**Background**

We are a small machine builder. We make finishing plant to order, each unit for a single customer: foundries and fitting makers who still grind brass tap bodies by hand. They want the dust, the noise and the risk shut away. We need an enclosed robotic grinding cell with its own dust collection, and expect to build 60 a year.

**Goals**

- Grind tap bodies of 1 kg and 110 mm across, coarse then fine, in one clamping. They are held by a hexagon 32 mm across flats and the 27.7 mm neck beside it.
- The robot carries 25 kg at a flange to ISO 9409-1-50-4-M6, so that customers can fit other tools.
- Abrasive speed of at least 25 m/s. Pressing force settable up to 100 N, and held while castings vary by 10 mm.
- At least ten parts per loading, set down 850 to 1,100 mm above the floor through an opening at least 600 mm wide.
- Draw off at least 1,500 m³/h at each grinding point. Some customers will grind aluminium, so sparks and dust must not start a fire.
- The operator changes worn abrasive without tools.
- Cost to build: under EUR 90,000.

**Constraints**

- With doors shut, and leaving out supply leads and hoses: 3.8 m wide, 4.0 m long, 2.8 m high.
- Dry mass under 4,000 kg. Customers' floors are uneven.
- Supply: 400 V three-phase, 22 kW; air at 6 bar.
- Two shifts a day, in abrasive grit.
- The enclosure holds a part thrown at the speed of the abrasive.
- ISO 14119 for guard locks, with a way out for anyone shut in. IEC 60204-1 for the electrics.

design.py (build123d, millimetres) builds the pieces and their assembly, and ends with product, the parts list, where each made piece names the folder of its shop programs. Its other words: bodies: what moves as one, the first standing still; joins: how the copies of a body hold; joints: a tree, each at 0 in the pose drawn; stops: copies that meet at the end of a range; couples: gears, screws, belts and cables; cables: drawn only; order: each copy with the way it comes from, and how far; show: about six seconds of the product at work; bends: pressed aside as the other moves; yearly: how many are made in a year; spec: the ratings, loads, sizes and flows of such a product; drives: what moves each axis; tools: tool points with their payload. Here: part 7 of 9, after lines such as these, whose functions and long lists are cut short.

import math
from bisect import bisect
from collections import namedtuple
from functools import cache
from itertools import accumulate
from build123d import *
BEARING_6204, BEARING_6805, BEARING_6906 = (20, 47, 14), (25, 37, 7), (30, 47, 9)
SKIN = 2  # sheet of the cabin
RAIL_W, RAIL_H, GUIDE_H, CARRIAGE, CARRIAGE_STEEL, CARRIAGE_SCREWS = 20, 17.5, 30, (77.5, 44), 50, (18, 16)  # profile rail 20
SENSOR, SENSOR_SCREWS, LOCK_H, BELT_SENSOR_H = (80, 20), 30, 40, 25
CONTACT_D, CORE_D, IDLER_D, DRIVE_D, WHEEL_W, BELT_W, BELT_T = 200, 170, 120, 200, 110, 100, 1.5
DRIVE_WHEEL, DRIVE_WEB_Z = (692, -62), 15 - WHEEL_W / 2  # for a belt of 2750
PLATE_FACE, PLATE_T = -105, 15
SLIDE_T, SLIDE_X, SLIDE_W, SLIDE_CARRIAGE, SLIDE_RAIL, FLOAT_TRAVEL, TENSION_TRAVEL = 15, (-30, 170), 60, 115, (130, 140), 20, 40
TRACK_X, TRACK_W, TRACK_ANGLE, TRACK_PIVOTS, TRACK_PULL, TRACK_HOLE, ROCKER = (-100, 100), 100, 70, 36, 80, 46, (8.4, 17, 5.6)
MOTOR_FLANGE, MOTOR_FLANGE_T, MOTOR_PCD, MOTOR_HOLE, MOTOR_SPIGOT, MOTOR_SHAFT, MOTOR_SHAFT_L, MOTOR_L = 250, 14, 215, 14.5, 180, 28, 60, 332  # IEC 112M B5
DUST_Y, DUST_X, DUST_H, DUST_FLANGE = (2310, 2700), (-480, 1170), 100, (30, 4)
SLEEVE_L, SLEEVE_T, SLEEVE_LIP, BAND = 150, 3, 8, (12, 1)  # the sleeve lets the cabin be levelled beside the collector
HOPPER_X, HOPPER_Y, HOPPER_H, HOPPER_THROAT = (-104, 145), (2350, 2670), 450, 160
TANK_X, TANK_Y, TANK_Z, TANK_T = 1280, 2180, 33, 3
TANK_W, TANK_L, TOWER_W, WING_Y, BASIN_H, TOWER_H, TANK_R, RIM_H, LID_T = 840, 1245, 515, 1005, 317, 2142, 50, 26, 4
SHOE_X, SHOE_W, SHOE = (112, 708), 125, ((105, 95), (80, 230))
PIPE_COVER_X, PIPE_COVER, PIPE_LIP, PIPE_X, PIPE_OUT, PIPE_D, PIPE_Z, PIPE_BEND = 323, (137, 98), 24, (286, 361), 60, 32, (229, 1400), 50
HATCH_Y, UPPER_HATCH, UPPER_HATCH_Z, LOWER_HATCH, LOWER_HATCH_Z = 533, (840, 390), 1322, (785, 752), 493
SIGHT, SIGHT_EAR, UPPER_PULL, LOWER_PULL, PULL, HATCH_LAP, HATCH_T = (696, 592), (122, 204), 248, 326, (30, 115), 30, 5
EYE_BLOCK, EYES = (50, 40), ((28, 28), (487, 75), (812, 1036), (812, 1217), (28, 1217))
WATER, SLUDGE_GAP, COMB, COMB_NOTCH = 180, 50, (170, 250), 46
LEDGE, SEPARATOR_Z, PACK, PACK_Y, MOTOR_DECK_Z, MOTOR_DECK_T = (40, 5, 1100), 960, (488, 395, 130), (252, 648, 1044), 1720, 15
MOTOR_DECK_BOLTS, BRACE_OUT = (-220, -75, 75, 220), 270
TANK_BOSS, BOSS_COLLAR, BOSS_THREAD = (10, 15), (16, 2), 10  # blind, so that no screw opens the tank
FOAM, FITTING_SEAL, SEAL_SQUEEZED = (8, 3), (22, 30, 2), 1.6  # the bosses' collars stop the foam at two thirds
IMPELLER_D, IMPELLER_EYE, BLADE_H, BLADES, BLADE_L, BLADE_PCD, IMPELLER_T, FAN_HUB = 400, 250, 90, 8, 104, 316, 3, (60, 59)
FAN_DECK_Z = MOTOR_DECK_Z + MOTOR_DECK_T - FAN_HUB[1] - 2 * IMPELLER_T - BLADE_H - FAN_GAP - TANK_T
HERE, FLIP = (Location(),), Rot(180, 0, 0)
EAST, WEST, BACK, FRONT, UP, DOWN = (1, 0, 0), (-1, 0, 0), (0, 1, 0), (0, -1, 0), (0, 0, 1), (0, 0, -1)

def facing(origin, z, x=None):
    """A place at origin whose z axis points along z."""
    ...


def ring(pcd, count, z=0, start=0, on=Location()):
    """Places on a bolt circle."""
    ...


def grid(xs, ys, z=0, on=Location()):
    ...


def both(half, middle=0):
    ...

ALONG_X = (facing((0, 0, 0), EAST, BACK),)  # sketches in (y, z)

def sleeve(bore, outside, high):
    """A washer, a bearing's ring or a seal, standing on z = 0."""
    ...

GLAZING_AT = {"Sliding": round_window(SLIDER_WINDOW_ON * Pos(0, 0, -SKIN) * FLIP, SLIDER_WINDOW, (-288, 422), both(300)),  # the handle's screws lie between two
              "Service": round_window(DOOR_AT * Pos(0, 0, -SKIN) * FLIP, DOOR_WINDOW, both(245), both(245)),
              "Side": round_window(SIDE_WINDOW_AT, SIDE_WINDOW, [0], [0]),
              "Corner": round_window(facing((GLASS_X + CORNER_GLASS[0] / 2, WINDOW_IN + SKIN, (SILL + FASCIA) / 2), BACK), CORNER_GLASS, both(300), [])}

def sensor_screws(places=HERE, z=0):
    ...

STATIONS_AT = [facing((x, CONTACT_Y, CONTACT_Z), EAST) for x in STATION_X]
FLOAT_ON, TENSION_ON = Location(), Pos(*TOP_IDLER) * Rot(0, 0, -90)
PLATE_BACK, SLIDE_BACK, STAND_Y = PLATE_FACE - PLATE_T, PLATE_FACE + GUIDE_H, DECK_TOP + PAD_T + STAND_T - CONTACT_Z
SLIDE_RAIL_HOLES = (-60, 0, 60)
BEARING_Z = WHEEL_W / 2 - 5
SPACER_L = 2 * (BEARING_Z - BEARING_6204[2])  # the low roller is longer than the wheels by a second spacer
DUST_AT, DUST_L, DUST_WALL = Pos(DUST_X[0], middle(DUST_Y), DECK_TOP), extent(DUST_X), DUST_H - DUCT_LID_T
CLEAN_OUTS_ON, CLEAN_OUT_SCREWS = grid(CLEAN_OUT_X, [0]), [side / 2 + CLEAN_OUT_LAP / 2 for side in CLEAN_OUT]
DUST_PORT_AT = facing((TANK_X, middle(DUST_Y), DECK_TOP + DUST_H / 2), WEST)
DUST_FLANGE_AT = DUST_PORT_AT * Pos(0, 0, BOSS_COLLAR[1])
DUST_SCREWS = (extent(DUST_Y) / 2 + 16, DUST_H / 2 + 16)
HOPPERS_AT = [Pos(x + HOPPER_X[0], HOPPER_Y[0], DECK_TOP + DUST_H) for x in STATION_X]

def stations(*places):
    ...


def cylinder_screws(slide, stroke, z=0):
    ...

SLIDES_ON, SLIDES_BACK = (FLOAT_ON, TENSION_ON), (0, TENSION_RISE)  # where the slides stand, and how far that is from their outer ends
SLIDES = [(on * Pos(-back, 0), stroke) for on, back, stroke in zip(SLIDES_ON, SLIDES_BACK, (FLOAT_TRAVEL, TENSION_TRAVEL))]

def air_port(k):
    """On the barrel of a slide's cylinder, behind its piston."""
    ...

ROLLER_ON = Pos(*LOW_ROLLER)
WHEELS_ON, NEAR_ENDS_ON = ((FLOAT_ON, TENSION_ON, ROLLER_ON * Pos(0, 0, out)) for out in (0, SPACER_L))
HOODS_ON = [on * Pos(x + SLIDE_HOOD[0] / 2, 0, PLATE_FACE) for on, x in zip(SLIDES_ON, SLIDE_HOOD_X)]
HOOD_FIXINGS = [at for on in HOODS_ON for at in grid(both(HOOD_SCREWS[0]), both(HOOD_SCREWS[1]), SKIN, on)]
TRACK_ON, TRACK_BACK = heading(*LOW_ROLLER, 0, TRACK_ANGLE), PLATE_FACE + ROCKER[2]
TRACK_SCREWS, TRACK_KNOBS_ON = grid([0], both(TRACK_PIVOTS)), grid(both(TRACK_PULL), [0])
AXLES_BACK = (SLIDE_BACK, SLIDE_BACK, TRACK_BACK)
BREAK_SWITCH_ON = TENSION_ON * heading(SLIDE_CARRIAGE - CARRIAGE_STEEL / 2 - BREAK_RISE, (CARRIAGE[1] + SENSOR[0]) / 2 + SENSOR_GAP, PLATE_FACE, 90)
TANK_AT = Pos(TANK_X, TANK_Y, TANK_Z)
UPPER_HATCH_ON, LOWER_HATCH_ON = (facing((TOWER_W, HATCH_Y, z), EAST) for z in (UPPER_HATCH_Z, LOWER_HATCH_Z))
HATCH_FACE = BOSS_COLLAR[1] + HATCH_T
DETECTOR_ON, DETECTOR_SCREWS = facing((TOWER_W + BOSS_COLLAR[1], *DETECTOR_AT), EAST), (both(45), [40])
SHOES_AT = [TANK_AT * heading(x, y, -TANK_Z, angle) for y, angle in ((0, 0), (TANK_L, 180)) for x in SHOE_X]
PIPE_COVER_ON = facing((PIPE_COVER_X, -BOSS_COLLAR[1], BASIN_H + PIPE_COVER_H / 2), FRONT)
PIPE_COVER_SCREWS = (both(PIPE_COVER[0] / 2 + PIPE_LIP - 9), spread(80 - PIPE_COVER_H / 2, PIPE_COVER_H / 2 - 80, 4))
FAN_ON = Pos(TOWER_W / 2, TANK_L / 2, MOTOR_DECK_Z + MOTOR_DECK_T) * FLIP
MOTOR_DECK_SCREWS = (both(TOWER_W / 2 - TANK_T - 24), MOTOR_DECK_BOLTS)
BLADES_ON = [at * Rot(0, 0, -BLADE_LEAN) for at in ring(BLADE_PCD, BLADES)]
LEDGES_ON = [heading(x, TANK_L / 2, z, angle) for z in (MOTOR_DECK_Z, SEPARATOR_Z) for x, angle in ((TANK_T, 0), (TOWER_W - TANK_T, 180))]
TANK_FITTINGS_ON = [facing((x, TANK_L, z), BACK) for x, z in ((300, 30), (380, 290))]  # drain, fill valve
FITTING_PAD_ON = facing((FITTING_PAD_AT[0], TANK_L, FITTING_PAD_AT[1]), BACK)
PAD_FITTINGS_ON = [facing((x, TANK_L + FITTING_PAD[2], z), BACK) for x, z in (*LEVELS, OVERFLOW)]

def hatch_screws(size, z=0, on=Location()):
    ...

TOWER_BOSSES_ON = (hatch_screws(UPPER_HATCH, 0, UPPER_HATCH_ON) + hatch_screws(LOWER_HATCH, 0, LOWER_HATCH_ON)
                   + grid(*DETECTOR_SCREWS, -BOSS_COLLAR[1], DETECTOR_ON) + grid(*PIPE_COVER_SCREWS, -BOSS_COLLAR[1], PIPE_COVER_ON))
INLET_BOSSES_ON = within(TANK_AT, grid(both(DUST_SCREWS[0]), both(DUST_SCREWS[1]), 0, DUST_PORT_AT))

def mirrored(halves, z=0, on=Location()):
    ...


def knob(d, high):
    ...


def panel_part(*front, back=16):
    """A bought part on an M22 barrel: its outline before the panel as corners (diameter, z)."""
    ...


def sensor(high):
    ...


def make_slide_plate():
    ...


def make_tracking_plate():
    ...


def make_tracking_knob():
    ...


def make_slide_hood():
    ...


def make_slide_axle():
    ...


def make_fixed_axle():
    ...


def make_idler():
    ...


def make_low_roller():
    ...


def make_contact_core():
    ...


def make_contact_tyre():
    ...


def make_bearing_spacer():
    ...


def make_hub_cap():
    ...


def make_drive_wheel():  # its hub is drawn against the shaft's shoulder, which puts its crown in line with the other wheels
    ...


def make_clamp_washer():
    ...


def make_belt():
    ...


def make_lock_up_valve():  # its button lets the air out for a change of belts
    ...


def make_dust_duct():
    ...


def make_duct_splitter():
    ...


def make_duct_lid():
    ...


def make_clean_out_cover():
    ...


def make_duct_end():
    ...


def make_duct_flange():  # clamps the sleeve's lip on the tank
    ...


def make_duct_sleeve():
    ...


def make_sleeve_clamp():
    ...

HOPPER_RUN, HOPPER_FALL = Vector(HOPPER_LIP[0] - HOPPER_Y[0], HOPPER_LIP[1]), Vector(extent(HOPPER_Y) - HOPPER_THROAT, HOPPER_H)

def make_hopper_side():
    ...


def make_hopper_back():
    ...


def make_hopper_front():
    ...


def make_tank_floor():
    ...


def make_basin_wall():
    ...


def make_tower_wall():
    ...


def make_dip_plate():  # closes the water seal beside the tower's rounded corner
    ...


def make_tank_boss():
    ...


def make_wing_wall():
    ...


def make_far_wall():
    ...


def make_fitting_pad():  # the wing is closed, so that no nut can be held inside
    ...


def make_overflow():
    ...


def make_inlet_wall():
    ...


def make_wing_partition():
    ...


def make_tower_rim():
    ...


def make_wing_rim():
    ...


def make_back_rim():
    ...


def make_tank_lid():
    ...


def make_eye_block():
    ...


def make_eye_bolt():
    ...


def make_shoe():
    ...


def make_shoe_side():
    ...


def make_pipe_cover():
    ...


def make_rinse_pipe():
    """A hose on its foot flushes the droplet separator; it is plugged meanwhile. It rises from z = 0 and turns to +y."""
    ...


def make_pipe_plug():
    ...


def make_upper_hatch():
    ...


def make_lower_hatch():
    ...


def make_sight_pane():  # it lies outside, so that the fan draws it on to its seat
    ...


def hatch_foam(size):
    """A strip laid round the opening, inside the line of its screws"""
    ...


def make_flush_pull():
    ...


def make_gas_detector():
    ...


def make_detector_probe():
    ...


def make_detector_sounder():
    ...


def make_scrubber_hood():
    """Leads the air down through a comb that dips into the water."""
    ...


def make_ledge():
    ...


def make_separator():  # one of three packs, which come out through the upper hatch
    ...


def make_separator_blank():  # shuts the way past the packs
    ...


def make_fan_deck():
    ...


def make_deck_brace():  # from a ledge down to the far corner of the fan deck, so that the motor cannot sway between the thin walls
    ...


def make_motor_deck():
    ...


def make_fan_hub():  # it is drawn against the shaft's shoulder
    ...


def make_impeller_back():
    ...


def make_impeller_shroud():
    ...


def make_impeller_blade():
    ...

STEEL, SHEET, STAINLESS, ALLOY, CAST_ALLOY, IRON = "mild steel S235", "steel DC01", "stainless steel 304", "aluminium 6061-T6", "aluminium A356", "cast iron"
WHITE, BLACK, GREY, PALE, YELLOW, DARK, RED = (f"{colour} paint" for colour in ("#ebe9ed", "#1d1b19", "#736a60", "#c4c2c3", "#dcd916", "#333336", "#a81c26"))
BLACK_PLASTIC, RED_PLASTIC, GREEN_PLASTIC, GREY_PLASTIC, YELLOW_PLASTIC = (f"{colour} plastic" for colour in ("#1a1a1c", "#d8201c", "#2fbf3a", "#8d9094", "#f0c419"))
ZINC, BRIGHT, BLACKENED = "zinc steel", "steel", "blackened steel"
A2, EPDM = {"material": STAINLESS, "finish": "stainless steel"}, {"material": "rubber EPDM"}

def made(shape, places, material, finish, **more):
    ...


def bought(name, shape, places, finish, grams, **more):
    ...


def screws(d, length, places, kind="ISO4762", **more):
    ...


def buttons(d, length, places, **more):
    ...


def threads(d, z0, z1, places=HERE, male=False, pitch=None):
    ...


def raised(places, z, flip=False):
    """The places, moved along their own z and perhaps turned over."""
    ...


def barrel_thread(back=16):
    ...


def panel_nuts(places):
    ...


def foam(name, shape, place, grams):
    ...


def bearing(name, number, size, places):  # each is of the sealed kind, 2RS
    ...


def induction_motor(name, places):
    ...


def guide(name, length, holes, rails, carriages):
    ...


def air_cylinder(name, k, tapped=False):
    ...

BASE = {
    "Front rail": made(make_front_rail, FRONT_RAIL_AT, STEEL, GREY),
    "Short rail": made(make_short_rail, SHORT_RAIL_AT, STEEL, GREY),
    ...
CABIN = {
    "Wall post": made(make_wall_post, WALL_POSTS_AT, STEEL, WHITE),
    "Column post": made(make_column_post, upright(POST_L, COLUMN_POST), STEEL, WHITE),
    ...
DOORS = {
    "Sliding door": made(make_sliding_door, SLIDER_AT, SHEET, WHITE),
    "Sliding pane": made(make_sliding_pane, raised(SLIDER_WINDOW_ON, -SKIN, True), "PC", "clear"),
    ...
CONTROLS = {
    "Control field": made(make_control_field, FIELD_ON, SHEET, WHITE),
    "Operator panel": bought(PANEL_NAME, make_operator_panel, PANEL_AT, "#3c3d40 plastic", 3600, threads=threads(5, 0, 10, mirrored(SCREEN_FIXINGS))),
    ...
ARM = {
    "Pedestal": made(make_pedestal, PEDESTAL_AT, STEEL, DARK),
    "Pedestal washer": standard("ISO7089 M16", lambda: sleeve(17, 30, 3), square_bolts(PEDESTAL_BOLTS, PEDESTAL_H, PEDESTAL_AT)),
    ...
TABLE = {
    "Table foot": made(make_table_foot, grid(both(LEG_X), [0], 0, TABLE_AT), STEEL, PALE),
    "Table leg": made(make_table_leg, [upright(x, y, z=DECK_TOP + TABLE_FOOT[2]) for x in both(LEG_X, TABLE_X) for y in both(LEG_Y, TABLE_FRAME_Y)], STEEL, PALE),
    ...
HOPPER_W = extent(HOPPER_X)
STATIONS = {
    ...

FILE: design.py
    "Drive wheel": made(make_drive_wheel, stations(Pos(*DRIVE_WHEEL)), ALLOY, "aluminium"),
    "Wheel washer": made(make_clamp_washer, stations(Pos(*DRIVE_WHEEL, DRIVE_WEB_Z)), STEEL, ZINC),
    "Wheel screw": screws(10, 40, stations(Pos(*DRIVE_WHEEL, DRIVE_WEB_Z + 5))),
    **guide("Slide", SLIDE_RAIL[1], SLIDE_RAIL_HOLES, stations(*[on * Pos(SLIDE_RAIL[0], 0, PLATE_FACE) for on, _ in SLIDES]),
            stations(*[on * Pos(SLIDE_CARRIAGE, 0, PLATE_FACE) for on in SLIDES_ON])),
    "Slide rail screw": screws(5, 16, stations(*[on * Pos(SLIDE_RAIL[0] + x, 0, PLATE_FACE + 9) for on, _ in SLIDES for x in SLIDE_RAIL_HOLES])),
    "Slide plate": made(make_slide_plate, stations(*[on * Pos(0, 0, SLIDE_BACK) for on in SLIDES_ON]), ALLOY, "aluminium"),
    "Slide screw": screws(5, 16, stations(*[at for on in SLIDES_ON for at in mirrored(CARRIAGE_SCREWS, SLIDE_BACK + SLIDE_T - 5.5, on * Pos(SLIDE_CARRIAGE, 0))])),
    **air_cylinder("Float", 0),
    **air_cylinder("Tension", 1, tapped=True),

    "Lock-up valve": bought("pneumatic lock-up valve M10 x 1, shuts when its feed falls under 4 bar, with venting button", make_lock_up_valve, stations(air_port(1)), "nickel", 70,
                            threads=threads(10, 0, -8, male=True, pitch=1)),
    "Cylinder screw": screws(6, 20, stations(*[at for on, stroke in SLIDES for at in cylinder_screws(on, stroke, 8)])),
    "Slide axle": made(make_slide_axle, stations(FLOAT_ON, TENSION_ON), "steel C45", BRIGHT),
    "Fixed axle": made(make_fixed_axle, stations(ROLLER_ON), "steel C45", BRIGHT),
    "Tracking plate": made(make_tracking_plate, raised(stations(TRACK_ON), TRACK_BACK), STEEL, PALE),
    "Rocker washer": bought("spherical washer with seat DIN 6319 C and D, 8.4", lambda: sleeve(*ROCKER), stations(*grid([0], both(TRACK_PIVOTS), PLATE_FACE, TRACK_ON)), BLACKENED, 7),
    "Tracking screw": screws(8, 35, raised(stations(*[TRACK_ON * at for at in TRACK_SCREWS]), PLATE_BACK, True)),
    "Tracking knob": bought("fluted aluminium knob 70 with stud M8 x 35", make_tracking_knob, raised(stations(*[TRACK_ON * at for at in TRACK_KNOBS_ON]), TRACK_BACK + SLIDE_T), "aluminium", 470,
                            threads=threads(8, 0, -35, male=True)),
    "Slide hood": made(make_slide_hood, stations(*HOODS_ON), SHEET, PALE),
    "Hood screw": buttons(5, 10, stations(*HOOD_FIXINGS)),
    "Axle washer": made(make_clamp_washer, stations(*[on * Pos(0, 0, z) * FLIP for on, z in zip(WHEELS_ON, AXLES_BACK)]), STEEL, ZINC),
    "Axle screw": screws(10, 25, stations(*[on * Pos(0, 0, z - 5) * FLIP for on, z in zip(WHEELS_ON, AXLES_BACK)])),
    "Contact core": made(make_contact_core, STATIONS_AT, ALLOY, "aluminium"),
    "Contact tyre": bought("contact wheel tyre 200 x 170 x 110, 70 Shore A", make_contact_tyre, raised(STATIONS_AT, -WHEEL_W / 2), "black rubber", 1150, material="rubber NBR"),
    "Idler": made(make_idler, stations(TENSION_ON), ALLOY, "aluminium"),
    "Low roller": made(make_low_roller, stations(ROLLER_ON), ALLOY, "aluminium"),
    **bearing("Near", 6204, BEARING_6204, raised(stations(*NEAR_ENDS_ON), BEARING_Z - BEARING_6204[2])),
    **bearing("Far", 6204, BEARING_6204, raised(stations(*WHEELS_ON), -BEARING_Z)),
    "Bearing spacer": made(make_bearing_spacer, raised(stations(*WHEELS_ON), BEARING_6204[2] - BEARING_Z), STEEL, BRIGHT),
    "Second spacer": made(make_bearing_spacer, raised(stations(ROLLER_ON), SPACER_L / 2), STEEL, BRIGHT),
    "Hub cap": made(make_hub_cap, raised(stations(*NEAR_ENDS_ON), BEARING_Z), ALLOY, "aluminium"),
    "Hub screw": screws(8, 25, raised(stations(*NEAR_ENDS_ON), BEARING_Z + 8)),
    "Abrasive belt": bought("abrasive belt 100 x 2750", make_belt, STATIONS_AT, "#6a1f26 plastic", 330, material="fabric"),
    "Belt switch": bought("inductive sensor 24 V, range 5", lambda: sensor(BELT_SENSOR_H), stations(BREAK_SWITCH_ON), BLACK_PLASTIC, 90),
    "Belt switch screw": screws(4, 35, sensor_screws(stations(BREAK_SWITCH_ON), BELT_SENSOR_H)),
    "Dust duct": made(make_dust_duct, DUST_AT, SHEET, BLACK),
    "Duct splitter": made(make_duct_splitter, DUST_AT, SHEET, BLACK),
    "Duct lid": made(make_duct_lid, raised(DUST_AT, DUST_WALL), STEEL, BLACK),
    "Clean-out cover": made(make_clean_out_cover, raised([DUST_AT * on for on in CLEAN_OUTS_ON], DUST_H), SHEET, BLACK),
    "Clean-out screw": buttons(5, 8, [at for on in CLEAN_OUTS_ON for at in mirrored(CLEAN_OUT_SCREWS, DUST_H + SKIN, DUST_AT * on)]),
    "Duct end": made(make_duct_end, DUST_AT * facing((0, 0, DUST_H / 2), WEST), SHEET, BLACK),
    "Duct flange": made(make_duct_flange, DUST_FLANGE_AT, STEEL, BLACK),
    "Duct sleeve": bought("flexible duct connector 390 x 100 with one lip", make_duct_sleeve, DUST_PORT_AT, "black rubber", 590, **EPDM),
    "Sleeve clamp": bought("worm drive band clamp 12 x 1000", make_sleeve_clamp, raised(DUST_PORT_AT, SLEEVE_L - 2 * BAND[0]), "stainless steel", 130, material=STAINLESS),
    "Duct screw": screws(5, 12, mirrored(DUST_SCREWS, DUST_FLANGE[1], DUST_FLANGE_AT), **A2),
    "Hopper side": made(make_hopper_side, [at * Pos(x, 0) * ALONG_X[0] for at in HOPPERS_AT for x in (0, HOPPER_W - SKIN)], SHEET, BLACK),
    "Hopper back": made(make_hopper_back, [at * facing((HOPPER_W / 2, HOPPER_THROAT + HOPPER_FALL.X / 2, HOPPER_H / 2), (0, -HOPPER_H, HOPPER_FALL.X)) for at in HOPPERS_AT], SHEET, BLACK),
    "Hopper front": made(make_hopper_front, [at * facing((HOPPER_W / 2, HOPPER_RUN.X / 2, HOPPER_RUN.Y / 2), (0, HOPPER_RUN.Y, -HOPPER_RUN.X)) for at in HOPPERS_AT], SHEET, BLACK),
}


def tank(*places):
    return [TANK_AT * at for at in places]


DETECTOR_NAME, TOWER_MID = "hydrogen detector with sounder, 24 V 4 W", Pos(TOWER_W / 2, TANK_L / 2)
IMPELLER_ON, FITTINGS_AT = FAN_ON * Pos(0, 0, FAN_HUB[1]), raised(tank(*TANK_FITTINGS_ON, *PAD_FITTINGS_ON), SEAL_SQUEEZED)
COLLECTOR = {
    "Tank floor": made(make_tank_floor, TANK_AT, STAINLESS, WHITE),
    "Basin wall": made(make_basin_wall, TANK_AT, STAINLESS, WHITE),
    "Tower wall": made(make_tower_wall, TANK_AT, STAINLESS, WHITE),
    "Dip plate": made(make_dip_plate, TANK_AT, STAINLESS, WHITE),
    "Tank boss": made(make_tank_boss, tank(*TOWER_BOSSES_ON, *INLET_BOSSES_ON), STAINLESS, WHITE),
    "Wing wall": made(make_wing_wall, TANK_AT, STAINLESS, WHITE),
    "Far wall": made(make_far_wall, TANK_AT, STAINLESS, WHITE),
    "Fitting pad": made(make_fitting_pad, tank(FITTING_PAD_ON), STAINLESS, WHITE),
    "Inlet wall": made(make_inlet_wall, TANK_AT, STAINLESS, WHITE),
    "Wing partition": made(make_wing_partition, tank(facing((TOWER_W - TANK_T, (WING_Y + TANK_L) / 2, (TOWER_H + SLUDGE_GAP) / 2), EAST)), STAINLESS, WHITE),
    "Scrubber hood": made(make_scrubber_hood, tank(Pos(TANK_T, TANK_T)), STAINLESS, "#5c5f63 paint"),
    "Ledge": made(make_ledge, tank(*LEDGES_ON), STAINLESS, WHITE),
    "Fan deck": made(make_fan_deck, raised(tank(TOWER_MID), FAN_DECK_Z), STAINLESS, WHITE),
    "Deck brace": made(make_deck_brace, tank(*grid([0], both(BRACE_OUT, TANK_L / 2))), STAINLESS, WHITE),
    "Eye block": made(make_eye_block, tank(*[Pos(*eye, TOWER_H + RIM_H - EYE_BLOCK[1]) for eye in EYES]), STEEL, WHITE),
    "Shoe": made(make_shoe, SHOES_AT, STAINLESS, WHITE),
    "Shoe side": made(make_shoe_side, [at * Pos(x, 0) * ALONG_X[0] for at in SHOES_AT for x in (-SHOE_W / 2, SHOE_W / 2 - TANK_T)], STAINLESS, WHITE),
    "Rinse pipe": made(make_rinse_pipe, grid(PIPE_X, [-PIPE_OUT], PIPE_Z[0], TANK_AT), STAINLESS, WHITE),
    "Pipe plug": bought("plug for tube 32 x 2", make_pipe_plug, grid(PIPE_X, [-PIPE_OUT], PIPE_Z[0], TANK_AT), "white rubber", 13, **EPDM),
    "Pipe cover": made(make_pipe_cover, tank(PIPE_COVER_ON), SHEET, WHITE),
    "Pipe cover screw": buttons(5, 10, grid(*PIPE_COVER_SCREWS, SKIN, TANK_AT * PIPE_COVER_ON), **A2),
    "Separator": bought("droplet separator pack 488 x 395 x 130", make_separator, grid([TOWER_W / 2], PACK_Y, SEPARATOR_Z, TANK_AT), GREY_PLASTIC, 1500, material="PP"),
    "Separator blank": made(make_separator_blank, tank(Pos(TANK_T, TANK_T, SEPARATOR_Z)), STAINLESS, WHITE),
    "Motor deck": made(make_motor_deck, raised(tank(TOWER_MID), MOTOR_DECK_Z), STEEL, ZINC),
    "Motor deck screw": screws(8, 25, grid(*MOTOR_DECK_SCREWS, MOTOR_DECK_Z + MOTOR_DECK_T, TANK_AT * TOWER_MID)),
    **induction_motor("Fan", tank(FAN_ON)),
    "Fan motor screw": screws(12, 45, ring(MOTOR_PCD, 4, MOTOR_DECK_T, 45, TANK_AT * FAN_ON)),
    "Fan hub": made(make_fan_hub, tank(FAN_ON), STAINLESS, "stainless steel"),
    "Impeller back": made(make_impeller_back, tank(IMPELLER_ON), STAINLESS, "stainless steel"),
    "Impeller blade": made(make_impeller_blade, [TANK_AT * IMPELLER_ON * on * Pos(0, 0, IMPELLER_T + BLADE_H / 2) * Rot(90, 0, 0) for on in BLADES_ON], STAINLESS, "stainless steel"),
    "Impeller shroud": made(make_impeller_shroud, raised(tank(IMPELLER_ON), IMPELLER_T + BLADE_H), STAINLESS, "stainless steel"),
    "Impeller washer": made(make_clamp_washer, raised(tank(IMPELLER_ON), IMPELLER_T), STEEL, ZINC),
    "Impeller screw": screws(10, 30, raised(tank(IMPELLER_ON), IMPELLER_T + 5), **A2),
    "Tower rim": made(make_tower_rim, raised(TANK_AT, TOWER_H), SHEET, BLACK),
    "Wing rim": made(make_wing_rim, raised(TANK_AT, TOWER_H), SHEET, BLACK),
    "Back rim": made(make_back_rim, raised(TANK_AT, TOWER_H), SHEET, BLACK),
    "Tank lid": made(make_tank_lid, raised(TANK_AT, TOWER_H + RIM_H), STEEL, BLACK),
    "Eye bolt": bought("eye bolt DIN 580 M12", make_eye_bolt, tank(*[Pos(*eye, TOWER_H + RIM_H + LID_T) for eye in EYES]), ZINC, 163, threads=threads(12, 0, -20.5, male=True)),
    "Upper gasket": foam("2300 long", lambda: hatch_foam(UPPER_HATCH), tank(UPPER_HATCH_ON), 8),
    "Lower gasket": foam("2900 long", lambda: hatch_foam(LOWER_HATCH), tank(LOWER_HATCH_ON), 10),
    "Upper hatch": made(make_upper_hatch, raised(tank(UPPER_HATCH_ON), BOSS_COLLAR[1]), STAINLESS, WHITE),
    "Lower hatch": made(make_lower_hatch, raised(tank(LOWER_HATCH_ON), BOSS_COLLAR[1]), STAINLESS, WHITE),
    "Sight pane": made(make_sight_pane, raised(tank(LOWER_HATCH_ON), HATCH_FACE), "acrylic", "clear"),
    "Flush pull": bought("flush pull 30 x 115", make_flush_pull, tank(*grid(both(UPPER_PULL), [0], HATCH_FACE, UPPER_HATCH_ON), *grid(both(LOWER_PULL), [0], HATCH_FACE, LOWER_HATCH_ON)), BLACK_PLASTIC, 14),
    "Hatch screw": screws(5, 12, tank(*hatch_screws(UPPER_HATCH, HATCH_FACE, UPPER_HATCH_ON), *hatch_screws(LOWER_HATCH, HATCH_FACE, LOWER_HATCH_ON)), "ISO10642", material=STAINLESS, finish=WHITE),
    "Gas detector": bought(DETECTOR_NAME, make_gas_detector, tank(DETECTOR_ON), "#c42432 paint", 1500),
    "Detector glass": bought(DETECTOR_NAME, lambda: knob(77.8, 4), raised(tank(DETECTOR_ON), 96), "#cfe0de plastic", 40),
    "Detector probe": bought(DETECTOR_NAME, make_detector_probe, tank(DETECTOR_ON), "stainless steel", 180),
    "Detector sounder": bought(DETECTOR_NAME, make_detector_sounder, tank(DETECTOR_ON), "stainless steel", 420),
    "Detector screw": buttons(5, 10, grid(*DETECTOR_SCREWS, 4, TANK_AT * DETECTOR_ON), **A2),
    "Drain valve": bought("drain valve 22 mm", lambda: panel_part((34, 0), (34, 55), (22, 55), (22, 75, 1)), FITTINGS_AT[0], "brass", 240, threads=barrel_thread()),
    "Fill valve": bought("solenoid water valve 24 V 8 W", lambda: panel_part((30, 0), (30, 25), (46, 25), (46, 70, 2)), FITTINGS_AT[1], "brass", 380, threads=barrel_thread()),
    "Level switch": bought("water level switch 24 V", lambda: panel_part((32, 0), (32, 40, 2), back=60), FITTINGS_AT[2:5], BLACK_PLASTIC, 60, threads=barrel_thread(60)),
    "Overflow": bought("hose tail M22 x 1.5 for hose 19", make_overflow, FITTINGS_AT[5], "brass", 90, threads=barrel_thread()),
    "Fitting seal": bought("flat seal 22 x 30 x 2", lambda: sleeve(*FITTING_SEAL), tank(*TANK_FITTINGS_ON, *PAD_FITTINGS_ON), "black rubber", 1, **EPDM),
    "Fitting nut": panel_nuts(raised(tank(*TANK_FITTINGS_ON), -TANK_T, True)),
}

PIECES = {**BASE, **CABIN, **DOORS, **CONTROLS, **ARM, **TABLE, **STATIONS, **COLLECTOR}

# A small part that has several uses is one line of the parts list.
FAMILIES = {"ISO4762": "cap screw", "ISO7380": "button screw", "ISO4032": "nut", "ISO7089": "washer", "ISO2338": "dowel"}
SHARED = {"Beacon nut": "Lock nut M22", "Fitting nut": "Lock nut M22", "Reel pad": "Tapped pad", "Panel block": "Contact block", "Port seal": "Harness seal",
          "Table nipple": "Grease nipple", "Table gear seal": "O-ring 136", "Table motor seal": "O-ring 110", "Second spacer": "Bearing spacer",
          **{f"{name} stop{part}": f"Stop button{part}" for name in ("Jamb", "Inside") for part in ("", " head")},
          **{f"{name} plug": "Grease plug" for name in ("J1 grease", "J2 grease", "J3 grease", "Table grease", "J1 vent")},
          **{f"{name} {part} ring": f"Wheel {part} ring" for name in ("Near", "Far") for part in ("inner", "outer")},
          **{f"{name} washer": "Clamp washer" for name in ("Wheel", "Axle", "Impeller")},
          **{f"{name} pane strip": "Pane strip" for name in GLAZING_AT},
          **{f"{name} pane bar": "Black pane bar" if PIECES[f"{name} pane bar"].entry["finish"] == BLACK else "White pane bar" for name in GLAZING_AT}}


def line_of(use):
    """The name of a piece in the parts list."""
    entry = PIECES[use].entry
    norm, _, size = entry.get("bought", "").partition(" ")
    if norm in FAMILIES and sum(other.entry == entry for other in PIECES.values()) > 1:
        return f"{'stainless ' * ('material' in entry)}{FAMILIES[norm]}".capitalize() + f" {size}"
    return SHARED.get(use, use)


def parts_list():
    """The lines of the list, and the name that each copy has in it."""
    lines, names = {}, {}
    for use, piece in PIECES.items():
        name = line_of(use)
        line = lines.setdefault(name, piece._replace(places=[]))
        names |= {f"{use}-{k}": f"{name}-{len(line.places) + k}" for k in range(1, len(piece.places) + 1)}
        line.places.extend(piece.places)
    return lines, names


PARTS, COPY_NAMES = parts_list()


def copies(name):
    shape = PARTS[name].shape()
    return [at * shape for at in PARTS[name].places]


if __name__ == "__main__":
    assembly = Compound(children=[
        *copies("Front rail"),  # Front rail
        *copies("Short rail"),  # Short rail
        *copies("Long rail"),  # Long rail
        *copies("Rear rail"),  # Rear rail
        *copies("Left rail"),  # Left rail
        *copies("Cross rail"),  # Cross rail
        *copies("Front joist"),  # Front joist
        *copies("Middle joist"),  # Middle joist
        *copies("Rear joist"),  # Rear joist
        *copies("Base corner"),  # Base corner
        *copies("Foot pad"),  # Foot pad
        *copies("Cable duct"),  # Cable duct
        *copies("Duct cap"),  # Duct cap
        *copies("Front deck"),  # Front deck
        *copies("Middle deck"),  # Middle deck
        *copies("Rear deck"),  # Rear deck
        *copies("Table pad"),  # Table pad
        *copies("Arm pad"),  # Arm pad
        *copies("Station pad"),  # Station pad
        *copies("Vent cover"),  # Vent cover
        *copies("Jack cover"),  # Jack cover
        *copies("Button screw M4x10"),  # Button screw M4x10
        *copies("Levelling foot"),  # Levelling foot
        *copies("Foot nut"),  # Foot nut
        *copies("Wall post"),  # Wall post
        *copies("Column post"),  # Column post
        *copies("Lock post"),  # Lock post
        *copies("Hinge post"),  # Hinge post
        *copies("Side post"),  # Side post
        *copies("Left corner post"),  # Left corner post
        *copies("Right corner post"),  # Right corner post
        *copies("Front cap"),  # Front cap
        *copies("Cap end"),  # Cap end
        *copies("Right cap"),  # Right cap
        *copies("Left cap"),  # Left cap
        *copies("Rear cap"),  # Rear cap
        *copies("Cap corner"),  # Cap corner
        *copies("Roof beam"),  # Roof beam
        *copies("Door header"),  # Door header
        *copies("Header hanger"),  # Header hanger
        *copies("Latch keeper"),  # Latch keeper
        *copies("Door guide"),  # Door guide
        *copies("Tapped pad"),  # Tapped pad
        *copies("Corner skirt"),  # Corner skirt
        *copies("Corner fascia"),  # Corner fascia
        *copies("Sill"),  # Sill
        *copies("Side skirt"),  # Side skirt
        *copies("Side fascia"),  # Side fascia
        *copies("Jamb"),  # Jamb
        *copies("Window frame"),  # Window frame
        *copies("Corner pane"),  # Corner pane
        *copies("Black pane bar"),  # Black pane bar
        *copies("Pane strip"),  # Pane strip
        *copies("Button screw M5x10"),  # Button screw M5x10
        *copies("Closing post"),  # Closing post
        *copies("Closing seal"),  # Closing seal
        *copies("Lock panel"),  # Lock panel
        *copies("Black panel"),  # Black panel
        *copies("Button screw M5x8"),  # Button screw M5x8
        *copies("Window panel"),  # Window panel
        *copies("Left panel"),  # Left panel
        *copies("Rear panel"),  # Rear panel
        *copies("Side pane"),  # Side pane
        *copies("White pane bar"),  # White pane bar
        *copies("Front roof"),  # Front roof
        *copies("Middle roof"),  # Middle roof
        *copies("Rear roof"),  # Rear roof
        *copies("Beacon"),  # Beacon
        *copies("Lock nut M22"),  # Lock nut M22
        *copies("Work lamp"),  # Work lamp
        *copies("Legend plate"),  # Legend plate
        *copies("Stop button"),  # Stop button
        *copies("Stop button head"),  # Stop button head
        *copies("Inside stop box"),  # Inside stop box
        *copies("Cap screw M4x10"),  # Cap screw M4x10
        *copies("Jamb button"),  # Jamb button
        *copies("Contact block"),  # Contact block
        *copies("Guard switch"),  # Guard switch
        *copies("Escape release"),  # Escape release
        *copies("Cap screw M4x45"),  # Cap screw M4x45
        *copies("Sliding door"),  # Sliding door
        *copies("Sliding pane"),  # Sliding pane
        *copies("Bow handle"),  # Bow handle
        *copies("Door rail"),  # Door rail
        *copies("Door carriage"),  # Door carriage
        *copies("Cap screw M5x16"),  # Cap screw M5x16
        *copies("Door stop"),  # Door stop
        *copies("Door buffer"),  # Door buffer
        *copies("Door lug"),  # Door lug
        *copies("Strike pad"),  # Strike pad
        *copies("Strike"),  # Strike
        *copies("Cap screw M4x16"),  # Cap screw M4x16
        *copies("Service door"),  # Service door
        *copies("Service pane"),  # Service pane
        *copies("Post leaf"),  # Post leaf
        *copies("Door leaf"),  # Door leaf
        *copies("Button screw M5x16"),  # Button screw M5x16
        *copies("Door leaf nut"),  # Door leaf nut
        *copies("Latch housing"),  # Latch housing
        *copies("Latch handle"),  # Latch handle
        *copies("Inside handle"),  # Inside handle
        *copies("Latch cam"),  # Latch cam
        *copies("Cap screw M6x12"),  # Cap screw M6x12
        *copies("Cabinet door"),  # Cabinet door
        *copies("Door stile"),  # Door stile
        *copies("Door tie"),  # Door tie
        *copies("Pivot nut"),  # Pivot nut
        *copies("Pivot pin"),  # Pivot pin
        *copies("Door gasket"),  # Door gasket
        *copies("Pivot washer"),  # Pivot washer
        *copies("Control field"),  # Control field
        *copies("Operator panel"),  # Operator panel
        *copies("Panel glass"),  # Panel glass
        *copies("Panel stop collar"),  # Panel stop collar
        *copies("Panel stop head"),  # Panel stop head
        *copies("Panel switch"),  # Panel switch
        *copies("Monitor"),  # Monitor
        *copies("Monitor glass"),  # Monitor glass
        *copies("Pendant"),  # Pendant
        *copies("Pendant screen"),  # Pendant screen
        *copies("Pendant keys"),  # Pendant keys
        *copies("Pendant collar"),  # Pendant collar
        *copies("Pendant stop"),  # Pendant stop
        *copies("Pendant hook"),  # Pendant hook
        *copies("Filter fan"),  # Filter fan
        *copies("Outlet filter"),  # Outlet filter
        *copies("Pendant reel"),  # Pendant reel
        *copies("Pendant bush"),  # Pendant bush
        *copies("Column wall"),  # Column wall
        *copies("Column back"),  # Column back
        *copies("Column lid"),  # Column lid
        *copies("Hinge land"),  # Hinge land
        *copies("Gasket land"),  # Gasket land
        *copies("Cabinet side"),  # Cabinet side
        *copies("Backplate"),  # Backplate
        *copies("Inverter"),  # Inverter
        *copies("Table drive"),  # Table drive
        *copies("Power supply"),  # Power supply
        *copies("Switch handle"),  # Switch handle
        *copies("Main switch"),  # Main switch
        *copies("Breaker"),  # Breaker
        *copies("Contactor"),  # Contactor
        *copies("Safety relay"),  # Safety relay
        *copies("Standstill monitor"),  # Standstill monitor
        *copies("Brake resistor"),  # Brake resistor
        *copies("PLC"),  # PLC
        *copies("Terminal row"),  # Terminal row
        *copies("Air panel"),  # Air panel
        *copies("Valve island"),  # Valve island
        *copies("Air unit"),  # Air unit
        *copies("Interface board"),  # Interface board
        *copies("Standoff"),  # Standoff
        *copies("Cap screw M3x8"),  # Cap screw M3x8
        *copies("Controller"),  # Controller
        *copies("Cap screw M5x12"),  # Cap screw M5x12
        *copies("Supply gland"),  # Supply gland
        *copies("Supply gland nut"),  # Supply gland nut
        *copies("Small grommet"),  # Small grommet
        *copies("Harness entry"),  # Harness entry
        *copies("Deck entry"),  # Deck entry
        *copies("Lid entry"),  # Lid entry
        *copies("Lead entry"),  # Lead entry
        *copies("Air entry"),  # Air entry
        *copies("Access plug"),  # Access plug
        *copies("Loom clamp"),  # Loom clamp
        *copies("Earth stud"),  # Earth stud
        *copies("Pedestal"),  # Pedestal
        *copies("Washer M16"),  # Washer M16
        *copies("Cap screw M16x65"),  # Cap screw M16x65
        *copies("Arm foot"),  # Arm foot
        *copies("Foot dowel"),  # Foot dowel
        *copies("Socket plate"),  # Socket plate
        *copies("Arm socket"),  # Arm socket
        *copies("Cable tube"),  # Cable tube
        *copies("Tube seal"),  # Tube seal
        *copies("J1 reducer"),  # J1 reducer
        *copies("Grease plug"),  # Grease plug
        *copies("J1 output"),  # J1 output
        *copies("J1 input"),  # J1 input
        *copies("Dowel 8x24"),  # Dowel 8x24
        *copies("Cap screw M12x50"),  # Cap screw M12x50
        *copies("Cap screw M12x45"),  # Cap screw M12x45
        *copies("J1 wheel"),  # J1 wheel
        *copies("Cap screw M5x25"),  # Cap screw M5x25
        *copies("J1 pinion"),  # J1 pinion
        *copies("Pinion set screw"),  # Pinion set screw
        *copies("J1 motor"),  # J1 motor
        *copies("J1 motor shaft"),  # J1 motor shaft
        *copies("Cap screw M8x25"),  # Cap screw M8x25
        *copies("J1 seal"),  # J1 seal
        *copies("Turret"),  # Turret
        *copies("Grease nipple"),  # Grease nipple
        *copies("O-ring 110"),  # O-ring 110
        *copies("O-ring 180"),  # O-ring 180
        *copies("O-ring 136"),  # O-ring 136
        *copies("J2 reducer"),  # J2 reducer
        *copies("J2 output"),  # J2 output
        *copies("J2 input"),  # J2 input
        *copies("J2 motor"),  # J2 motor
        *copies("J2 motor shaft"),  # J2 motor shaft
        *copies("Lower arm"),  # Lower arm
        *copies("Harness seal"),  # Harness seal
        *copies("J2 ring"),  # J2 ring
        *copies("J3 ring"),  # J3 ring
        *copies("Cap screw M10x40"),  # Cap screw M10x40
        *copies("J2 cap"),  # J2 cap
        *copies("J3 cap"),  # J3 cap
        *copies("J3 reducer"),  # J3 reducer
        *copies("J3 output"),  # J3 output
        *copies("J3 input"),  # J3 input
        *copies("Cap screw M8x35"),  # Cap screw M8x35
        *copies("J3 motor"),  # J3 motor
        *copies("J3 motor shaft"),  # J3 motor shaft
        *copies("Elbow"),  # Elbow
        *copies("J3 cover"),  # J3 cover
        *copies("Elbow cap"),  # Elbow cap
        *copies("J4 housing"),  # J4 housing
        *copies("J4 stator"),  # J4 stator
        *copies("J4 rotor"),  # J4 rotor
        *copies("J4 shaft"),  # J4 shaft
        *copies("J4 inner ring"),  # J4 inner ring
        *copies("J4 outer ring"),  # J4 outer ring
        *copies("J4 wave washer"),  # J4 wave washer
        *copies("J4 brake"),  # J4 brake
        *copies("J4 brake disc"),  # J4 brake disc
        *copies("Cap screw M4x35"),  # Cap screw M4x35
        *copies("J4 encoder"),  # J4 encoder
        *copies("J4 encoder ring"),  # J4 encoder ring
        *copies("J4 encoder screw"),  # J4 encoder screw
        *copies("J4 reducer"),  # J4 reducer
        *copies("J4 output"),  # J4 output
        *copies("J4 input"),  # J4 input
        *copies("Dowel 4x10"),  # Dowel 4x10
        *copies("Guide tube"),  # Guide tube
        *copies("Forearm hub"),  # Forearm hub
        *copies("Forearm"),  # Forearm
        *copies("Cap screw M6x25"),  # Cap screw M6x25
        *copies("Cap screw M6x70"),  # Cap screw M6x70
        *copies("Wrist housing"),  # Wrist housing
        *copies("Cheek dowel"),  # Cheek dowel
        *copies("Drive cheek"),  # Drive cheek
        *copies("Support cheek"),  # Support cheek
        *copies("Cap screw M6x20"),  # Cap screw M6x20
        *copies("J5 motor plate"),  # J5 motor plate
        *copies("J5 motor"),  # J5 motor
        *copies("J5 motor shaft"),  # J5 motor shaft
        *copies("J5 reducer"),  # J5 reducer
        *copies("J5 output"),  # J5 output
        *copies("J5 input"),  # J5 input
        *copies("Motor pulley"),  # Motor pulley
        *copies("Pulley set screw"),  # Pulley set screw
        *copies("Reducer pulley"),  # Reducer pulley
        *copies("Cap screw M3x12"),  # Cap screw M3x12
        *copies("J5 belt"),  # J5 belt
        *copies("Belt cover"),  # Belt cover
        *copies("Support cover"),  # Support cover
        *copies("Hose entry"),  # Hose entry
        *copies("J5 inner ring"),  # J5 inner ring
        *copies("J5 outer ring"),  # J5 outer ring
        *copies("J5 wave washer"),  # J5 wave washer
        *copies("Hand"),  # Hand
        *copies("Centring ring"),  # Centring ring
        *copies("Cap screw M4x12"),  # Cap screw M4x12
        *copies("Trunnion"),  # Trunnion
        *copies("Trunnion screw"),  # Trunnion screw
        *copies("Trunnion bush"),  # Trunnion bush
        *copies("Hand cap"),  # Hand cap
        *copies("J6 motor"),  # J6 motor
        *copies("J6 motor shaft"),  # J6 motor shaft
        *copies("J6 coupling"),  # J6 coupling
        *copies("J6 reducer"),  # J6 reducer
        *copies("J6 output"),  # J6 output
        *copies("J6 input"),  # J6 input
        *copies("J6 reducer screw"),  # J6 reducer screw
        *copies("Tool flange"),  # Tool flange
        *copies("Flange dowel"),  # Flange dowel
        *copies("Gripper adapter"),  # Gripper adapter
        *copies("Gripper"),  # Gripper
        *copies("Jaw"),  # Jaw
        *copies("Finger"),  # Finger
        *copies("Workpiece"),  # Workpiece
        *copies("Table foot"),  # Table foot
        *copies("Table leg"),  # Table leg
        *copies("Table rail"),  # Table rail
        *copies("Table tie"),  # Table tie
        *copies("Table apron"),  # Table apron
        *copies("Table panel"),  # Table panel
        *copies("Table top"),  # Table top
        *copies("Apron liner"),  # Apron liner
        *copies("Apron boss"),  # Apron boss
        *copies("Cap screw M10x25"),  # Cap screw M10x25
        *copies("Gear plate"),  # Gear plate
        *copies("Table reducer"),  # Table reducer
        *copies("Table output"),  # Table output
        *copies("Table input"),  # Table input
        *copies("Table motor"),  # Table motor
        *copies("Table motor shaft"),  # Table motor shaft
        *copies("Turntable"),  # Turntable
        *copies("Tray"),  # Tray
        *copies("Thumb screw"),  # Thumb screw
        *copies("Station foot"),  # Station foot
        *copies("Station plate"),  # Station plate
        *copies("Gusset"),  # Gusset
        *copies("Belt guard"),  # Belt guard
        *copies("Station screw"),  # Station screw
        *copies("Belt motor"),  # Belt motor
        *copies("Nut M12"),  # Nut M12
        *copies("Belt motor shaft"),  # Belt motor shaft
        *copies("Drive wheel"),  # Drive wheel
        *copies("Clamp washer"),  # Clamp washer
        *copies("Slide rail"),  # Slide rail
        *copies("Slide carriage"),  # Slide carriage
        *copies("Slide plate"),  # Slide plate
        *copies("Float cylinder"),  # Float cylinder
        *copies("Float rod"),  # Float rod
        *copies("Tension cylinder"),  # Tension cylinder
        *copies("Tension rod"),  # Tension rod
        *copies("Lock-up valve"),  # Lock-up valve
        *copies("Slide axle"),  # Slide axle
        *copies("Fixed axle"),  # Fixed axle
        *copies("Tracking plate"),  # Tracking plate
        *copies("Rocker washer"),  # Rocker washer
        *copies("Tracking knob"),  # Tracking knob
        *copies("Slide hood"),  # Slide hood
        *copies("Contact core"),  # Contact core
        *copies("Contact tyre"),  # Contact tyre
        *copies("Idler"),  # Idler
        *copies("Low roller"),  # Low roller
        *copies("Wheel inner ring"),  # Wheel inner ring
        *copies("Wheel outer ring"),  # Wheel outer ring
        *copies("Bearing spacer"),  # Bearing spacer
        *copies("Hub cap"),  # Hub cap
        *copies("Abrasive belt"),  # Abrasive belt
        *copies("Belt switch"),  # Belt switch
        *copies("Dust duct"),  # Dust duct
        *copies("Duct splitter"),  # Duct splitter
        *copies("Duct lid"),  # Duct lid
        *copies("Clean-out cover"),  # Clean-out cover
        *copies("Duct end"),  # Duct end
        *copies("Duct flange"),  # Duct flange
        *copies("Duct sleeve"),  # Duct sleeve
        *copies("Sleeve clamp"),  # Sleeve clamp
        *copies("Duct screw"),  # Duct screw
        *copies("Hopper side"),  # Hopper side
        *copies("Hopper back"),  # Hopper back
        *copies("Hopper front"),  # Hopper front
        *copies("Tank floor"),  # Tank floor
        *copies("Basin wall"),  # Basin wall

        *copies("Tower wall"),  # Tower wall
        *copies("Dip plate"),  # Dip plate
        *copies("Tank boss"),  # Tank boss
        *copies("Wing wall"),  # Wing wall
        *copies("Far wall"),  # Far wall
        *copies("Fitting pad"),  # Fitting pad
        *copies("Inlet wall"),  # Inlet wall
        *copies("Wing partition"),  # Wing partition
        *copies("Scrubber hood"),  # Scrubber hood
        *copies("Ledge"),  # Ledge
        *copies("Fan deck"),  # Fan deck
        *copies("Deck brace"),  # Deck brace
        *copies("Eye block"),  # Eye block
        *copies("Shoe"),  # Shoe
        *copies("Shoe side"),  # Shoe side
        *copies("Rinse pipe"),  # Rinse pipe
        *copies("Pipe plug"),  # Pipe plug
        *copies("Pipe cover"),  # Pipe cover
        *copies("Stainless button screw M5x10"),  # Stainless button screw M5x10
        *copies("Separator"),  # Separator
        *copies("Separator blank"),  # Separator blank
        *copies("Motor deck"),  # Motor deck
        *copies("Fan motor"),  # Fan motor
        *copies("Fan motor shaft"),  # Fan motor shaft
        *copies("Fan hub"),  # Fan hub
        *copies("Impeller back"),  # Impeller back
        *copies("Impeller blade"),  # Impeller blade
        *copies("Impeller shroud"),  # Impeller shroud
        *copies("Impeller screw"),  # Impeller screw
        *copies("Tower rim"),  # Tower rim
        *copies("Wing rim"),  # Wing rim
        *copies("Back rim"),  # Back rim
        *copies("Tank lid"),  # Tank lid
        *copies("Eye bolt"),  # Eye bolt
        *copies("Upper gasket"),  # Upper gasket
        *copies("Lower gasket"),  # Lower gasket
        *copies("Upper hatch"),  # Upper hatch
        *copies("Lower hatch"),  # Lower hatch
        *copies("Sight pane"),  # Sight pane
        *copies("Flush pull"),  # Flush pull
        *copies("Hatch screw"),  # Hatch screw
        *copies("Gas detector"),  # Gas detector
        *copies("Detector glass"),  # Detector glass
        *copies("Detector probe"),  # Detector probe
        *copies("Detector sounder"),  # Detector sounder
        *copies("Drain valve"),  # Drain valve
        *copies("Fill valve"),  # Fill valve
        *copies("Level switch"),  # Level switch
        *copies("Overflow"),  # Overflow
        *copies("Fitting seal"),  # Fitting seal
    ])


# ---------------------------------------------------------------- bodies and joins

STATION_COUNT, WHEEL_COUNT, SLIDE_COUNT = len(STATIONS_AT), len(STATIONS_AT) * len(WHEELS_ON), len(STATIONS_AT) * len(SLIDES)
WHOLE = (0, 1)


def each(*names, share=WHOLE):
    """The copies of the pieces named; with share (k, n), the k-th of n equal lots of them."""
    found = []
    for name in names:
        count = len(PIECES[name].places) if name in PIECES else 0
        found += [f"{name}-{k + 1}" for k in range(count) if k * share[1] // count == share[0]] if count else [name]
    return [COPY_NAMES.get(copy, copy) for copy in found]


def place_of(copy):
    name, number = copy.rsplit("-", 1)
    return PARTS[name].places[int(number) - 1]


def join(kind, name, *others):
    """Joins the copies of each other piece, lot by lot, to those of name."""
    hosts = each(name)
    return [[copy, host, kind] for other in others for k, host in enumerate(hosts) for copy in each(other, share=(k, len(hosts)))]


def drive_case(name):
    return (f"{name} reducer", f"{name} reducer screw", f"{name} motor", f"{name} motor screw")


def pane_parts(name):
    return (f"{name} pane", f"{name} pane bar", f"{name} pane strip", f"{name} pane screw")


def axle_parts(wheel):
    return each("Near inner ring", "Far inner ring", "Bearing spacer", "Hub cap", "Hub screw", "Axle washer", "Axle screw", share=(wheel, WHEEL_COUNT))


def station_bodies(k):
    lot, wheels, side = (k, STATION_COUNT), range(3 * k, 3 * k + 3), SIDES[k]
    rims = (each("Contact core", "Contact tyre", share=lot), each("Idler", share=lot), each("Low roller", share=lot))
    return {f"{side} drive wheel": each("Belt motor shaft", "Drive wheel", "Wheel washer", "Wheel screw", share=lot),
            **{f"{side} {slide}": each("Slide carriage", "Slide plate", "Slide screw", "Slide axle", share=(2 * k + j, SLIDE_COUNT)) + each(rod, share=lot) + axle_parts(wheels[j])
               for j, (slide, rod) in enumerate((("float", "Float rod"), ("tensioner", "Tension rod")))},
            **{f"{side} {name}": rim + each("Near outer ring", "Far outer ring", share=(wheel, WHEEL_COUNT)) for name, rim, wheel in zip(WHEEL_NAMES, rims, wheels)}}


SIDES, WHEEL_NAMES = ("coarse", "fine"), ("contact wheel", "top idler", "low roller")
FIELD_PARTS = ("Control field", "Operator panel", "Panel glass", "Panel stop collar", "Panel stop head", "Panel switch", "Monitor", "Monitor glass",
               "Pendant", "Pendant screen", "Pendant keys", "Pendant collar", "Pendant stop", "Pendant hook", "Field screw", "Panel block")
BODIES = {
    "frame": each("Front rail"),
    "turret": each("Turret", "J1 seal", *drive_case("J1"), *drive_case("J2"), "J1 grease plug", "J1 vent plug", "J2 grease plug", "Grease nipple-1", "Grease nipple-2",
                   "O-ring 180", "O-ring 110-1", "O-ring 110-2"),
    "J1 wheel": each("J1 input", "J1 wheel", "J1 wheel screw"),
    "J1 rotor": each("J1 motor shaft", "J1 pinion", "Pinion set screw"),
    "J2 rotor": each("J2 motor shaft", "J2 input"),
    "lower arm": each("Lower arm", "J2 output", "J2 output screw", "J3 output", "J3 output screw", "J2 cap", "J3 cap", "Hub cap screw", "J2 ring", "J3 ring", "J2 dowel", "J3 dowel", "Port seal"),
    "elbow": each("Elbow", *drive_case("J3"), "J3 cover", "J3 cover screw", "Elbow cap", "Elbow cap screw", "Harness seal", "J4 housing", "J4 stator", "J4 outer ring", "J4 wave washer",
                  "J4 brake", "J4 brake screw", "J4 encoder", "J4 encoder screw", "J4 reducer", "J4 reducer screw", "J3 grease plug", "Grease nipple-3", "O-ring 136", "O-ring 110-3"),
    "J3 rotor": each("J3 motor shaft", "J3 input"),
    "J4 rotor": each("J4 shaft", "J4 rotor", "J4 shaft screw", "J4 input", "J4 inner ring", "J4 brake disc", "J4 encoder ring"),
    "forearm": each("Forearm", "Forearm hub", "Guide tube", "J4 output", "J4 output screw", "Forearm screw", "Wrist screw", "Wrist housing", "Drive cheek", "Drive cheek screw",
                    "Support cheek", "Support cheek screw", *drive_case("J5"), "J5 motor plate", "J5 plate screw", "J5 belt", "Belt cover", "Support cover", "Cheek cover screw", "J5 outer ring",
                    "J5 wave washer", "J4 dowel", "Cheek dowel", "Hose entry"),
    "J5 rotor": each("J5 motor shaft", "Motor pulley", "Pulley set screw"),
    "J5 pulley": each("J5 input", "Reducer pulley", "Pulley screw"),
    "hand": each("Hand", "J5 output", "J5 output screw", "J5 dowel", "Centring ring", "Trunnion", "Trunnion screw", "Trunnion bush", "J5 inner ring", "Hand cap", "Hand cap screw", *drive_case("J6")),
    "J6 rotor": each("J6 motor shaft", "J6 coupling", "J6 coupling screw", "J6 input"),
    "flange": each("Tool flange", "J6 output", "J6 output screw", "J6 dowel", "Flange dowel", "Gripper adapter", "Adapter screw", "Gripper", "Gripper screw", "Workpiece"),
    "jaw 1": each("Jaw", "Finger", "Finger screw", share=(0, 2)),
    "jaw 2": each("Jaw", "Finger", "Finger screw", share=(1, 2)),
    "turntable": each("Turntable", "Table output", "Table dowel", "Turntable screw", "Tray", "Thumb screw"),
    "table rotor": each("Table motor shaft", "Table input"),
    **station_bodies(0), **station_bodies(1),
    "impeller": each("Fan motor shaft", "Fan hub", "Impeller back", "Impeller blade", "Impeller shroud", "Impeller washer", "Impeller screw"),
    "sliding door": each("Sliding door", *pane_parts("Sliding"), "Bow handle", "Handle screw", "Door carriage", "Door carriage screw", "Door lug") + each("Strike", "Strike screw", share=(1, 2)),
    "service door": each("Service door", *pane_parts("Service"), "Door leaf", "Door leaf screw", "Door leaf nut", "Strike pad")
    + each("Latch housing", "Latch screw", "Strike", "Strike screw", share=(0, 2)),
    "service latch": each("Latch handle", "Inside handle-1", "Cam screw", share=(0, 2)),
    "cabinet door": each("Cabinet door", "Door stile", "Door tie", *FIELD_PARTS, "Filter fan", "Filter fan screw", "Earth stud-2", "Pivot nut", "Pivot pin", "Door gasket",
                         "Reel pad", "Pendant reel", "Reel screw", "Pendant bush") + each("Latch housing", "Latch screw", share=(1, 2))
    + each("Tapped pad", "Loom clamp", "Loom clamp screw", share=(0, 2)),
    "cabinet latch": each("Latch handle", "Latch cam-1", "Cam screw", share=(1, 2)),
}

JOINS = [
    *join("weld", "Left rail", "Front rail", "Rear rail", "Cross rail", "Foot pad-4", "Foot pad-5", "Foot pad-6"),
    *join("weld", "Short rail", "Cross rail-1", "Cross rail-2", "Base corner", "Foot pad-1"),
    *join("weld", "Long rail", "Cross rail-2", "Cross rail-3", "Cross rail-4", "Cross rail-5", "Rear rail", "Foot pad-2"),
    *join("weld", "Front rail", "Base corner", "Cable duct", "Front deck"),
    *join("weld", "Cross rail-3", "Foot pad-3", "Middle deck", "Cable duct"),
    *join("weld", "Cross rail-5", "Rear deck", "Cable duct"),
    *[pair for k, joist in enumerate(("Front joist", "Middle joist", "Rear joist"), 1) for rail in (k, k + 1) for pair in join("weld", f"Cross rail-{rail}", joist)],
    *join("weld", "Arm pad", "Cross rail-2", "Cross rail-3", "Front joist", "Middle joist"),
    *join("weld", "Front deck", "Left rail", "Short rail", "Cross rail-1", "Cross rail-2", "Front joist"),
    *join("weld", "Middle deck", "Left rail", "Long rail", "Cross rail-2", "Cross rail-4", "Rear joist"),
    *join("weld", "Rear deck", "Left rail", "Long rail", "Cross rail-4", "Rear rail"),
    *join("weld", "Cable duct", "Duct cap"),
    *join("weld", "Front deck", "Column post", "Wall post-3", "Column wall", "Column back", "Corner skirt", "Arm pad", "Middle deck", "Table pad"),
    *join("weld", "Middle deck", "Arm pad", "Wall post-2", "Lock post", "Hinge post", "Side skirt", "Rear deck"),
    *join("weld", "Rear deck", "Station pad", "Wall post-1", "Wall post-4", "Side post", "Left corner post", "Right corner post", "Dust duct"),
    *join("weld", "Left cap", "Wall post-1", "Wall post-2", "Wall post-3", "Column lid", "Left corner post", "Front cap", "Rear cap", "Roof beam"),
    *join("weld", "Right cap", "Lock post", "Hinge post", "Side post", "Header hanger", "Cap corner", "Rear cap", "Roof beam"),
    *join("weld", "Front cap", "Cap corner", "Corner fascia", "Cap end"),
    *join("weld", "Rear cap", "Wall post-4", "Right corner post"),
    *join("weld", "Door header", "Lock post", "Hinge post", "Header hanger"),
    *join("weld", "Lock post", "Latch keeper", "Side skirt", "Side fascia"),
    *join("weld", "Sill-1", "Corner skirt", "Jamb", "Window frame"), *join("weld", "Sill-2", "Corner fascia", "Jamb", "Window frame"),
    *join("weld", "Side fascia", "Corner fascia", "Hinge post", "Side post", "Right corner post"), *join("weld", "Side skirt", "Hinge post", "Side post", "Right corner post"),
    *join("weld", "Column back", "Column wall", "Column lid", "Backplate"),
    *join("weld", "Column lid", "Column post", "Column wall", "Hinge land"), *join("weld", "Front deck", "Hinge land"),
    *join("weld", "Cabinet side", "Wall post-3", "Front deck", "Column back", "Column lid", "Hinge land", "Air panel"), *join("weld", "Door guide", "Corner skirt", "Side skirt"),
    *join("weld", "Column post", "Tapped pad-2"), *join("weld", "Backplate", "Earth stud-1"),
    *join("weld", "Column post", "Hinge land"), *join("weld", "Front deck", "Gasket land-1"), *join("weld", "Column lid", "Gasket land-2"), *join("glue", "Cabinet door", "Door gasket"),
    *join("weld", "Door stile-1", "Door tie"), *join("weld", "Door stile-2", "Door tie"),
    *join("weld", "Cabinet door", "Door stile", "Door tie", "Tapped pad-1", "Earth stud-2", "Pivot nut", "Reel pad"), *join("weld", "Sliding door", "Door lug"), *join("weld", "Service door", "Strike pad"),
    *join("weld", "Dust duct", "Duct splitter", "Duct lid", "Duct end"), *join("clamp", "Duct sleeve", "Sleeve clamp"),
    *join("weld", "Duct lid", "Hopper side"), *join("weld", "Hopper back", "Hopper side"), *join("weld", "Hopper front", "Hopper side"),
    *join("press", "Side skirt", "Small grommet-1"), *join("press", "Inlet wall", "Small grommet-2"), *join("press", "Front deck", "Deck entry-1"), *join("press", "Rear deck", "Deck entry-2"),
    *join("press", "Cabinet side", "Lead entry-2", "Lead entry-3", "Air entry"),
    *join("press", "Column back", "Harness entry", "Access plug"), *join("press", "Column wall", "Lead entry-1"), *join("press", "Column lid", "Lid entry"), *join("press", "Control field", "Pendant bush"),
    *join("glue", "Window frame", "Corner pane"), *join("glue", "Window panel", "Side pane"),
    *[pair for host, name in (("Sliding door", "Sliding"), ("Service door", "Service"), ("Window panel", "Side"), ("Window frame", "Corner")) for pair in join("weld", host, f"{name} pane bar")],
    *join("glue", "Closing post", "Closing seal"),
    *join("glue", "Sliding door", "Sliding pane"), *join("glue", "Service door", "Service pane"), *join("weld", "Cabinet door", "Control field"),
    *join("glue", "Operator panel", "Panel glass"), *join("rests", "Pendant hook", "Pendant"),
    *join("press", "Arm foot", "Cable tube"), *join("press", "Turret", "J1 seal"), *join("press", "Elbow cap", "Harness seal"),
    *join("glue", "J4 housing", "J4 stator"),
    *join("glue", "J4 shaft", "J4 rotor", "J4 encoder ring"), *join("press", "J4 shaft", "J4 inner ring"),
    *join("glue", "Forearm hub", "Guide tube"),
    *[pair for name in ("J1", "J2", "J3", "J4", "J5", "J6", "Table") for pair in join("press", f"{name} output", f"{name} dowel")],
    *join("press", "Pedestal", "Foot dowel"), *join("press", "Wrist housing", "Cheek dowel"), *join("press", "Lower arm", "Port seal"), *join("press", "Cable tube", "Tube seal"), *join("glue", "Hand", "Centring ring"),
    *join("press", "Support cover", "Hose entry"), *join("press", "Trunnion", "J5 inner ring", "Trunnion bush"), *join("press", "Tool flange", "Flange dowel"),
    *join("weld", "Table foot", "Table leg"), *join("weld", "Table tie", "Table leg"), *join("weld", "Gear plate", "Table rail"),
    *join("weld", "Table rail-1", "Table leg-1", "Table leg-3"), *join("weld", "Table rail-2", "Table leg-2", "Table leg-4"),
    *join("weld", "Apron liner", "Table leg-3", "Table leg-4", "Table apron"), *join("weld", "Table top", "Table tie"),
    *join("weld", "Table panel", "Table rail"), *join("weld", "Table panel-1", "Table leg-1", "Table leg-3"), *join("weld", "Table panel-2", "Table leg-2", "Table leg-4"),
    *join("weld", "Station plate", "Station foot", "Gusset", "Belt guard"), *join("weld", "Station foot", "Gusset"),
    *join("glue", "Contact core", "Contact tyre"),
    *[[*each(f"{ring_name}-{wheel + 1}"), rim, "press"] for wheel, rim in enumerate(("Contact core-1", "Idler-1", "Low roller-1", "Contact core-2", "Idler-2", "Low roller-2"))
      for ring_name in ("Near outer ring", "Far outer ring")],
    *join("weld", "Tank floor", "Basin wall", "Far wall", "Inlet wall"),
    *join("weld", "Inlet wall", "Basin wall", "Tower wall", "Far wall", "Scrubber hood", "Ledge-1", "Ledge-3", "Fan deck", "Eye block-1", "Eye block-5"), *join("weld", "Earth stud-3", "Inlet wall"),
    *[["Tower wall-1" if k < len(TOWER_BOSSES_ON) else "Inlet wall-1", copy, "weld"] for k, copy in enumerate(each("Tank boss"))],
